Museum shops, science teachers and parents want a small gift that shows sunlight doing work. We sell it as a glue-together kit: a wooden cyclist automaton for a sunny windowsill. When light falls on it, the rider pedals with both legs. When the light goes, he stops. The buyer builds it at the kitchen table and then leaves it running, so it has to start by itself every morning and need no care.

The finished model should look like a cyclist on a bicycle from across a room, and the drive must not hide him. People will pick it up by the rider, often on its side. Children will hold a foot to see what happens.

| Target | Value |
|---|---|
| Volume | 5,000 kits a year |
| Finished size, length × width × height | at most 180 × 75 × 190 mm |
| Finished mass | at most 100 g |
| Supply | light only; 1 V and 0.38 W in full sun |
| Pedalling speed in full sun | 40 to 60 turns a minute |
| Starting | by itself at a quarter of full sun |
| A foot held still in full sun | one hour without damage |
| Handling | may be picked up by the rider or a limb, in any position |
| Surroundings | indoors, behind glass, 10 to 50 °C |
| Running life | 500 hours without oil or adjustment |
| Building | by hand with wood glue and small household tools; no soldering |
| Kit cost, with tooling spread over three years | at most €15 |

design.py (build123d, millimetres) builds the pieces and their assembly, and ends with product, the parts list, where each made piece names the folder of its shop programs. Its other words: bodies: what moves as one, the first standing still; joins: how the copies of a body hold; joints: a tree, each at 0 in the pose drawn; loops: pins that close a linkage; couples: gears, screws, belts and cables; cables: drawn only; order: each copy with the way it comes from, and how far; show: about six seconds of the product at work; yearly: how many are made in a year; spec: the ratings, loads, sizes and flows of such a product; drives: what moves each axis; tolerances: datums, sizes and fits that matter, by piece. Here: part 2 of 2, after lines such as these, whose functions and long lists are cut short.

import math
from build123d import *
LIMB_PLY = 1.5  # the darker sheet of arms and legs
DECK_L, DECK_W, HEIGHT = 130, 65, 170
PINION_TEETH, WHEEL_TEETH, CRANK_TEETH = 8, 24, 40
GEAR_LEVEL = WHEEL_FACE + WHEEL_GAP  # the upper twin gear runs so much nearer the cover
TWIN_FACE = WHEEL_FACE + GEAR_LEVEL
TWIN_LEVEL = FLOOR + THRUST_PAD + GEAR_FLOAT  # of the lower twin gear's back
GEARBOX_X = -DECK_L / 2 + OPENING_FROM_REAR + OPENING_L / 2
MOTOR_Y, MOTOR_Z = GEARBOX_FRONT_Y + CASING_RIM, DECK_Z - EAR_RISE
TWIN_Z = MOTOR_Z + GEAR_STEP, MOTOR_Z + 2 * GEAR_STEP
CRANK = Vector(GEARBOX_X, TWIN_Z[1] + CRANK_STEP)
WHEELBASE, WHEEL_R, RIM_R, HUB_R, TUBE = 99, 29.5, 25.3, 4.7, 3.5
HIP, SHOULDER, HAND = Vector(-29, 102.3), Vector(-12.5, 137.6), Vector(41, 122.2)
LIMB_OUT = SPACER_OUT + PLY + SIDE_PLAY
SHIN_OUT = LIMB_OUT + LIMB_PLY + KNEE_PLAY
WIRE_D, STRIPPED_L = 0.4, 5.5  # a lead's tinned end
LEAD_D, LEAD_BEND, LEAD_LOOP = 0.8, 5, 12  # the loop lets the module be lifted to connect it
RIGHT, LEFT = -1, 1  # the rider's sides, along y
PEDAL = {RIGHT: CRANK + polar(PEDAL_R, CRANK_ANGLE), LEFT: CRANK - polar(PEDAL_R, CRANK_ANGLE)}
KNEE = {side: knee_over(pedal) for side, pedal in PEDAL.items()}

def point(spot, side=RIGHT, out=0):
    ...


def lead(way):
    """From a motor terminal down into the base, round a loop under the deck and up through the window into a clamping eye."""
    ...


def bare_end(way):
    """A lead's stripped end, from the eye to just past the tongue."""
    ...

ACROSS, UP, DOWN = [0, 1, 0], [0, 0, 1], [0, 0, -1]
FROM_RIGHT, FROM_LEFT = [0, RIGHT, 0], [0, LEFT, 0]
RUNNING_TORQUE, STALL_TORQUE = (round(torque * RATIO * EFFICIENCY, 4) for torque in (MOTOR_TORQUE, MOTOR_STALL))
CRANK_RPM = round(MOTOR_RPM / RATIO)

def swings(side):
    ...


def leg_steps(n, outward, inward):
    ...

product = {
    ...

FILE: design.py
    "joints": [
        {"name": "crank", "type": "hinge", "on": "frame", "moves": "crank", "at": point(CRANK), "axis": ACROSS},
        {"name": "second gear", "type": "hinge", "on": "frame", "moves": "second gear", "at": [GEARBOX_X, MOTOR_Y - TWIN_LEVEL - GEAR_LEVEL - TWIN_FACE / 2, TWIN_Z[1]], "axis": ACROSS},
        {"name": "first gear", "type": "hinge", "on": "frame", "moves": "first gear", "at": [GEARBOX_X, MOTOR_Y - TWIN_LEVEL - TWIN_FACE / 2, TWIN_Z[0]], "axis": ACROSS},
        {"name": "rotor", "type": "hinge", "on": "frame", "moves": "rotor", "at": [GEARBOX_X, MOTOR_Y, MOTOR_Z], "axis": ACROSS},
        *[{"name": f"{name} hip", "type": "hinge", "on": "frame", "moves": f"{name} thigh", "at": point(HIP, side, LIMB_OUT + LIMB_PLY / 2), "axis": ACROSS, "range": swings(side)[0]}
          for name, side in (("right", RIGHT), ("left", LEFT))],
        *[{"name": f"{name} knee", "type": "hinge", "on": f"{name} thigh", "moves": f"{name} lower leg", "at": point(KNEE[side], side, SHIN_OUT + LIMB_PLY / 2), "axis": ACROSS, "range": swings(side)[1]}
          for name, side in (("right", RIGHT), ("left", LEFT))],
    ],
    "loops": [{"between": [f"{name} lower leg", "crank"], "at": point(PEDAL[side], side, SHIN_OUT + LIMB_PLY / 2), "axis": ACROSS}
              for name, side in (("right", RIGHT), ("left", LEFT))],
    "couples": [
        {"follows": "second gear", "drive": "crank", "ratio": -CRANK_TEETH / WHEEL_TEETH, "between": ["Twin gear-2", "Crank gear-1"]},
        {"follows": "first gear", "drive": "second gear", "ratio": -WHEEL_TEETH / PINION_TEETH, "between": ["Twin gear-1", "Twin gear-2"]},
        {"follows": "rotor", "drive": "first gear", "ratio": -WHEEL_TEETH / PINION_TEETH, "between": ["Pinion-1", "Twin gear-1"]},
    ],
    "drives": [{"joint": "crank", "by": ["Motor-1", "Motor shaft-1"], "rated": RUNNING_TORQUE, "peak": STALL_TORQUE, "speed": CRANK_RPM * 6}],
    # One rail: the module, 1 V and 380 mA in full sun, feeds the motor directly (49 mA running, 117 mA stalled).
    # The red lead goes to the minus eye and the black lead to the plus eye, so that the rider pedals forward.
    # There is no driver, switch, sensor or store: shade stops it.
    "cables": [
        {"d": LEAD_D, "finish": "red plastic", "through": lead(-1)},
        {"d": LEAD_D, "finish": "black plastic", "through": lead(1)},
        *[{"d": WIRE_D, "finish": "tinned", "through": bare_end(way)} for way in (-1, 1)],
    ],
    "order": [
        {"group": "gearbox", "steps": [
            {"put": ["Motor-1", "Motor shaft-1"]},
            {"put": ["Pinion-1"], "from": FROM_RIGHT, "travel": 10},
            {"put": ["Gearbox casing-1"], "from": FROM_RIGHT, "travel": 15},
            {"put": ["Twin gear-1"], "from": FROM_RIGHT, "travel": 10},
            {"put": ["Twin gear-2"], "from": FROM_RIGHT, "travel": 10},
            {"put": ["Gearbox cover-1"], "from": FROM_RIGHT, "travel": 10},
        ]},
        {"put": ["Deck-1"]},
        {"put": ["Short wall-1", "Short wall-2"], "from": DOWN, "travel": 10},
        {"put": ["Long wall-1"], "from": FROM_RIGHT, "travel": 10},
        {"put": ["Long wall-2"], "from": FROM_LEFT, "travel": 10},
        {"put": ["@gearbox"], "from": UP, "travel": 25},  # its cover lies against the opening's edge while the nuts are tightened
        {"put": ["Screw-1", "Screw-2"], "from": UP, "travel": 25},
        {"put": ["Nut-1", "Nut-2"], "from": DOWN, "travel": 25},
        {"group": "geared holder", "steps": [
            {"put": ["Left pedal holder-1"]},
            {"put": ["Crank gear-1"], "from": FROM_RIGHT, "travel": 10},
        ]},
        leg_steps(1, FROM_RIGHT, FROM_LEFT),
        leg_steps(2, FROM_LEFT, FROM_RIGHT),
        # All that is pressed goes on before the frame is glued in: the pins while it lies flat, each cap against its pin's other end
        {"group": "bicycle", "steps": [
            {"put": ["Frame-1"]},
            {"put": ["Body pin-1", "Body pin-2", "Hand pin-1"], "from": FROM_RIGHT, "travel": 20},
            {"put": ["Battery dummy-1"], "from": FROM_RIGHT, "travel": 10},
            {"put": ["Right pedal holder-1"], "from": FROM_RIGHT, "travel": 10},
            {"put": ["@geared holder"], "from": FROM_LEFT, "travel": 10},
            {"put": ["Spacer-1", "Spacer-3"], "from": FROM_RIGHT, "travel": 12},
            {"put": ["Spacer-2", "Spacer-4"], "from": FROM_LEFT, "travel": 12},
            {"put": ["Arm-1"], "from": FROM_RIGHT, "travel": 10},
            {"put": ["Arm-2"], "from": FROM_LEFT, "travel": 10},
            {"put": ["Large cap-1", "Small cap-1"], "from": FROM_RIGHT, "travel": 10},
            {"put": ["Large cap-2", "Small cap-2"], "from": FROM_LEFT, "travel": 10},
            {"put": ["@leg 1"], "from": FROM_RIGHT, "travel": 15},
            {"put": ["Large cap-3", "Small cap-7"], "from": FROM_RIGHT, "travel": 10},
            {"put": ["@leg 2"], "from": FROM_LEFT, "travel": 15},
            {"put": ["Large cap-4", "Small cap-8"], "from": FROM_LEFT, "travel": 10},
        ]},
        {"group": "module", "steps": [
            {"put": ["Solar module-1", *[f"{part}-{n}" for part in ("Solar cell", "Cell ribbon", "Clamping eye") for n in (1, 2)]]},
            {"put": ["Adhesive pad-1", "Adhesive pad-2"], "from": DOWN, "travel": 10},
        ]},
        {"put": ["@module"], "from": UP, "travel": 20},  # the leads' bare ends are pushed under the eyes' tongues first
        {"put": ["@bicycle"], "from": UP, "travel": 25},  # held square, with the motor running, until the glue has set
    ],
    "show": [{"move": {"crank": 1440}, "seconds": 5, "steady": True}],
    "spec": {"size": [WHEELBASE + 2 * WHEEL_R, DECK_W, HEIGHT], "grams": 85, "volts": 1, "watts": 0.38,
             "loads": [{"joint": "crank", "newton_metres": STALL_TORQUE}]},
}
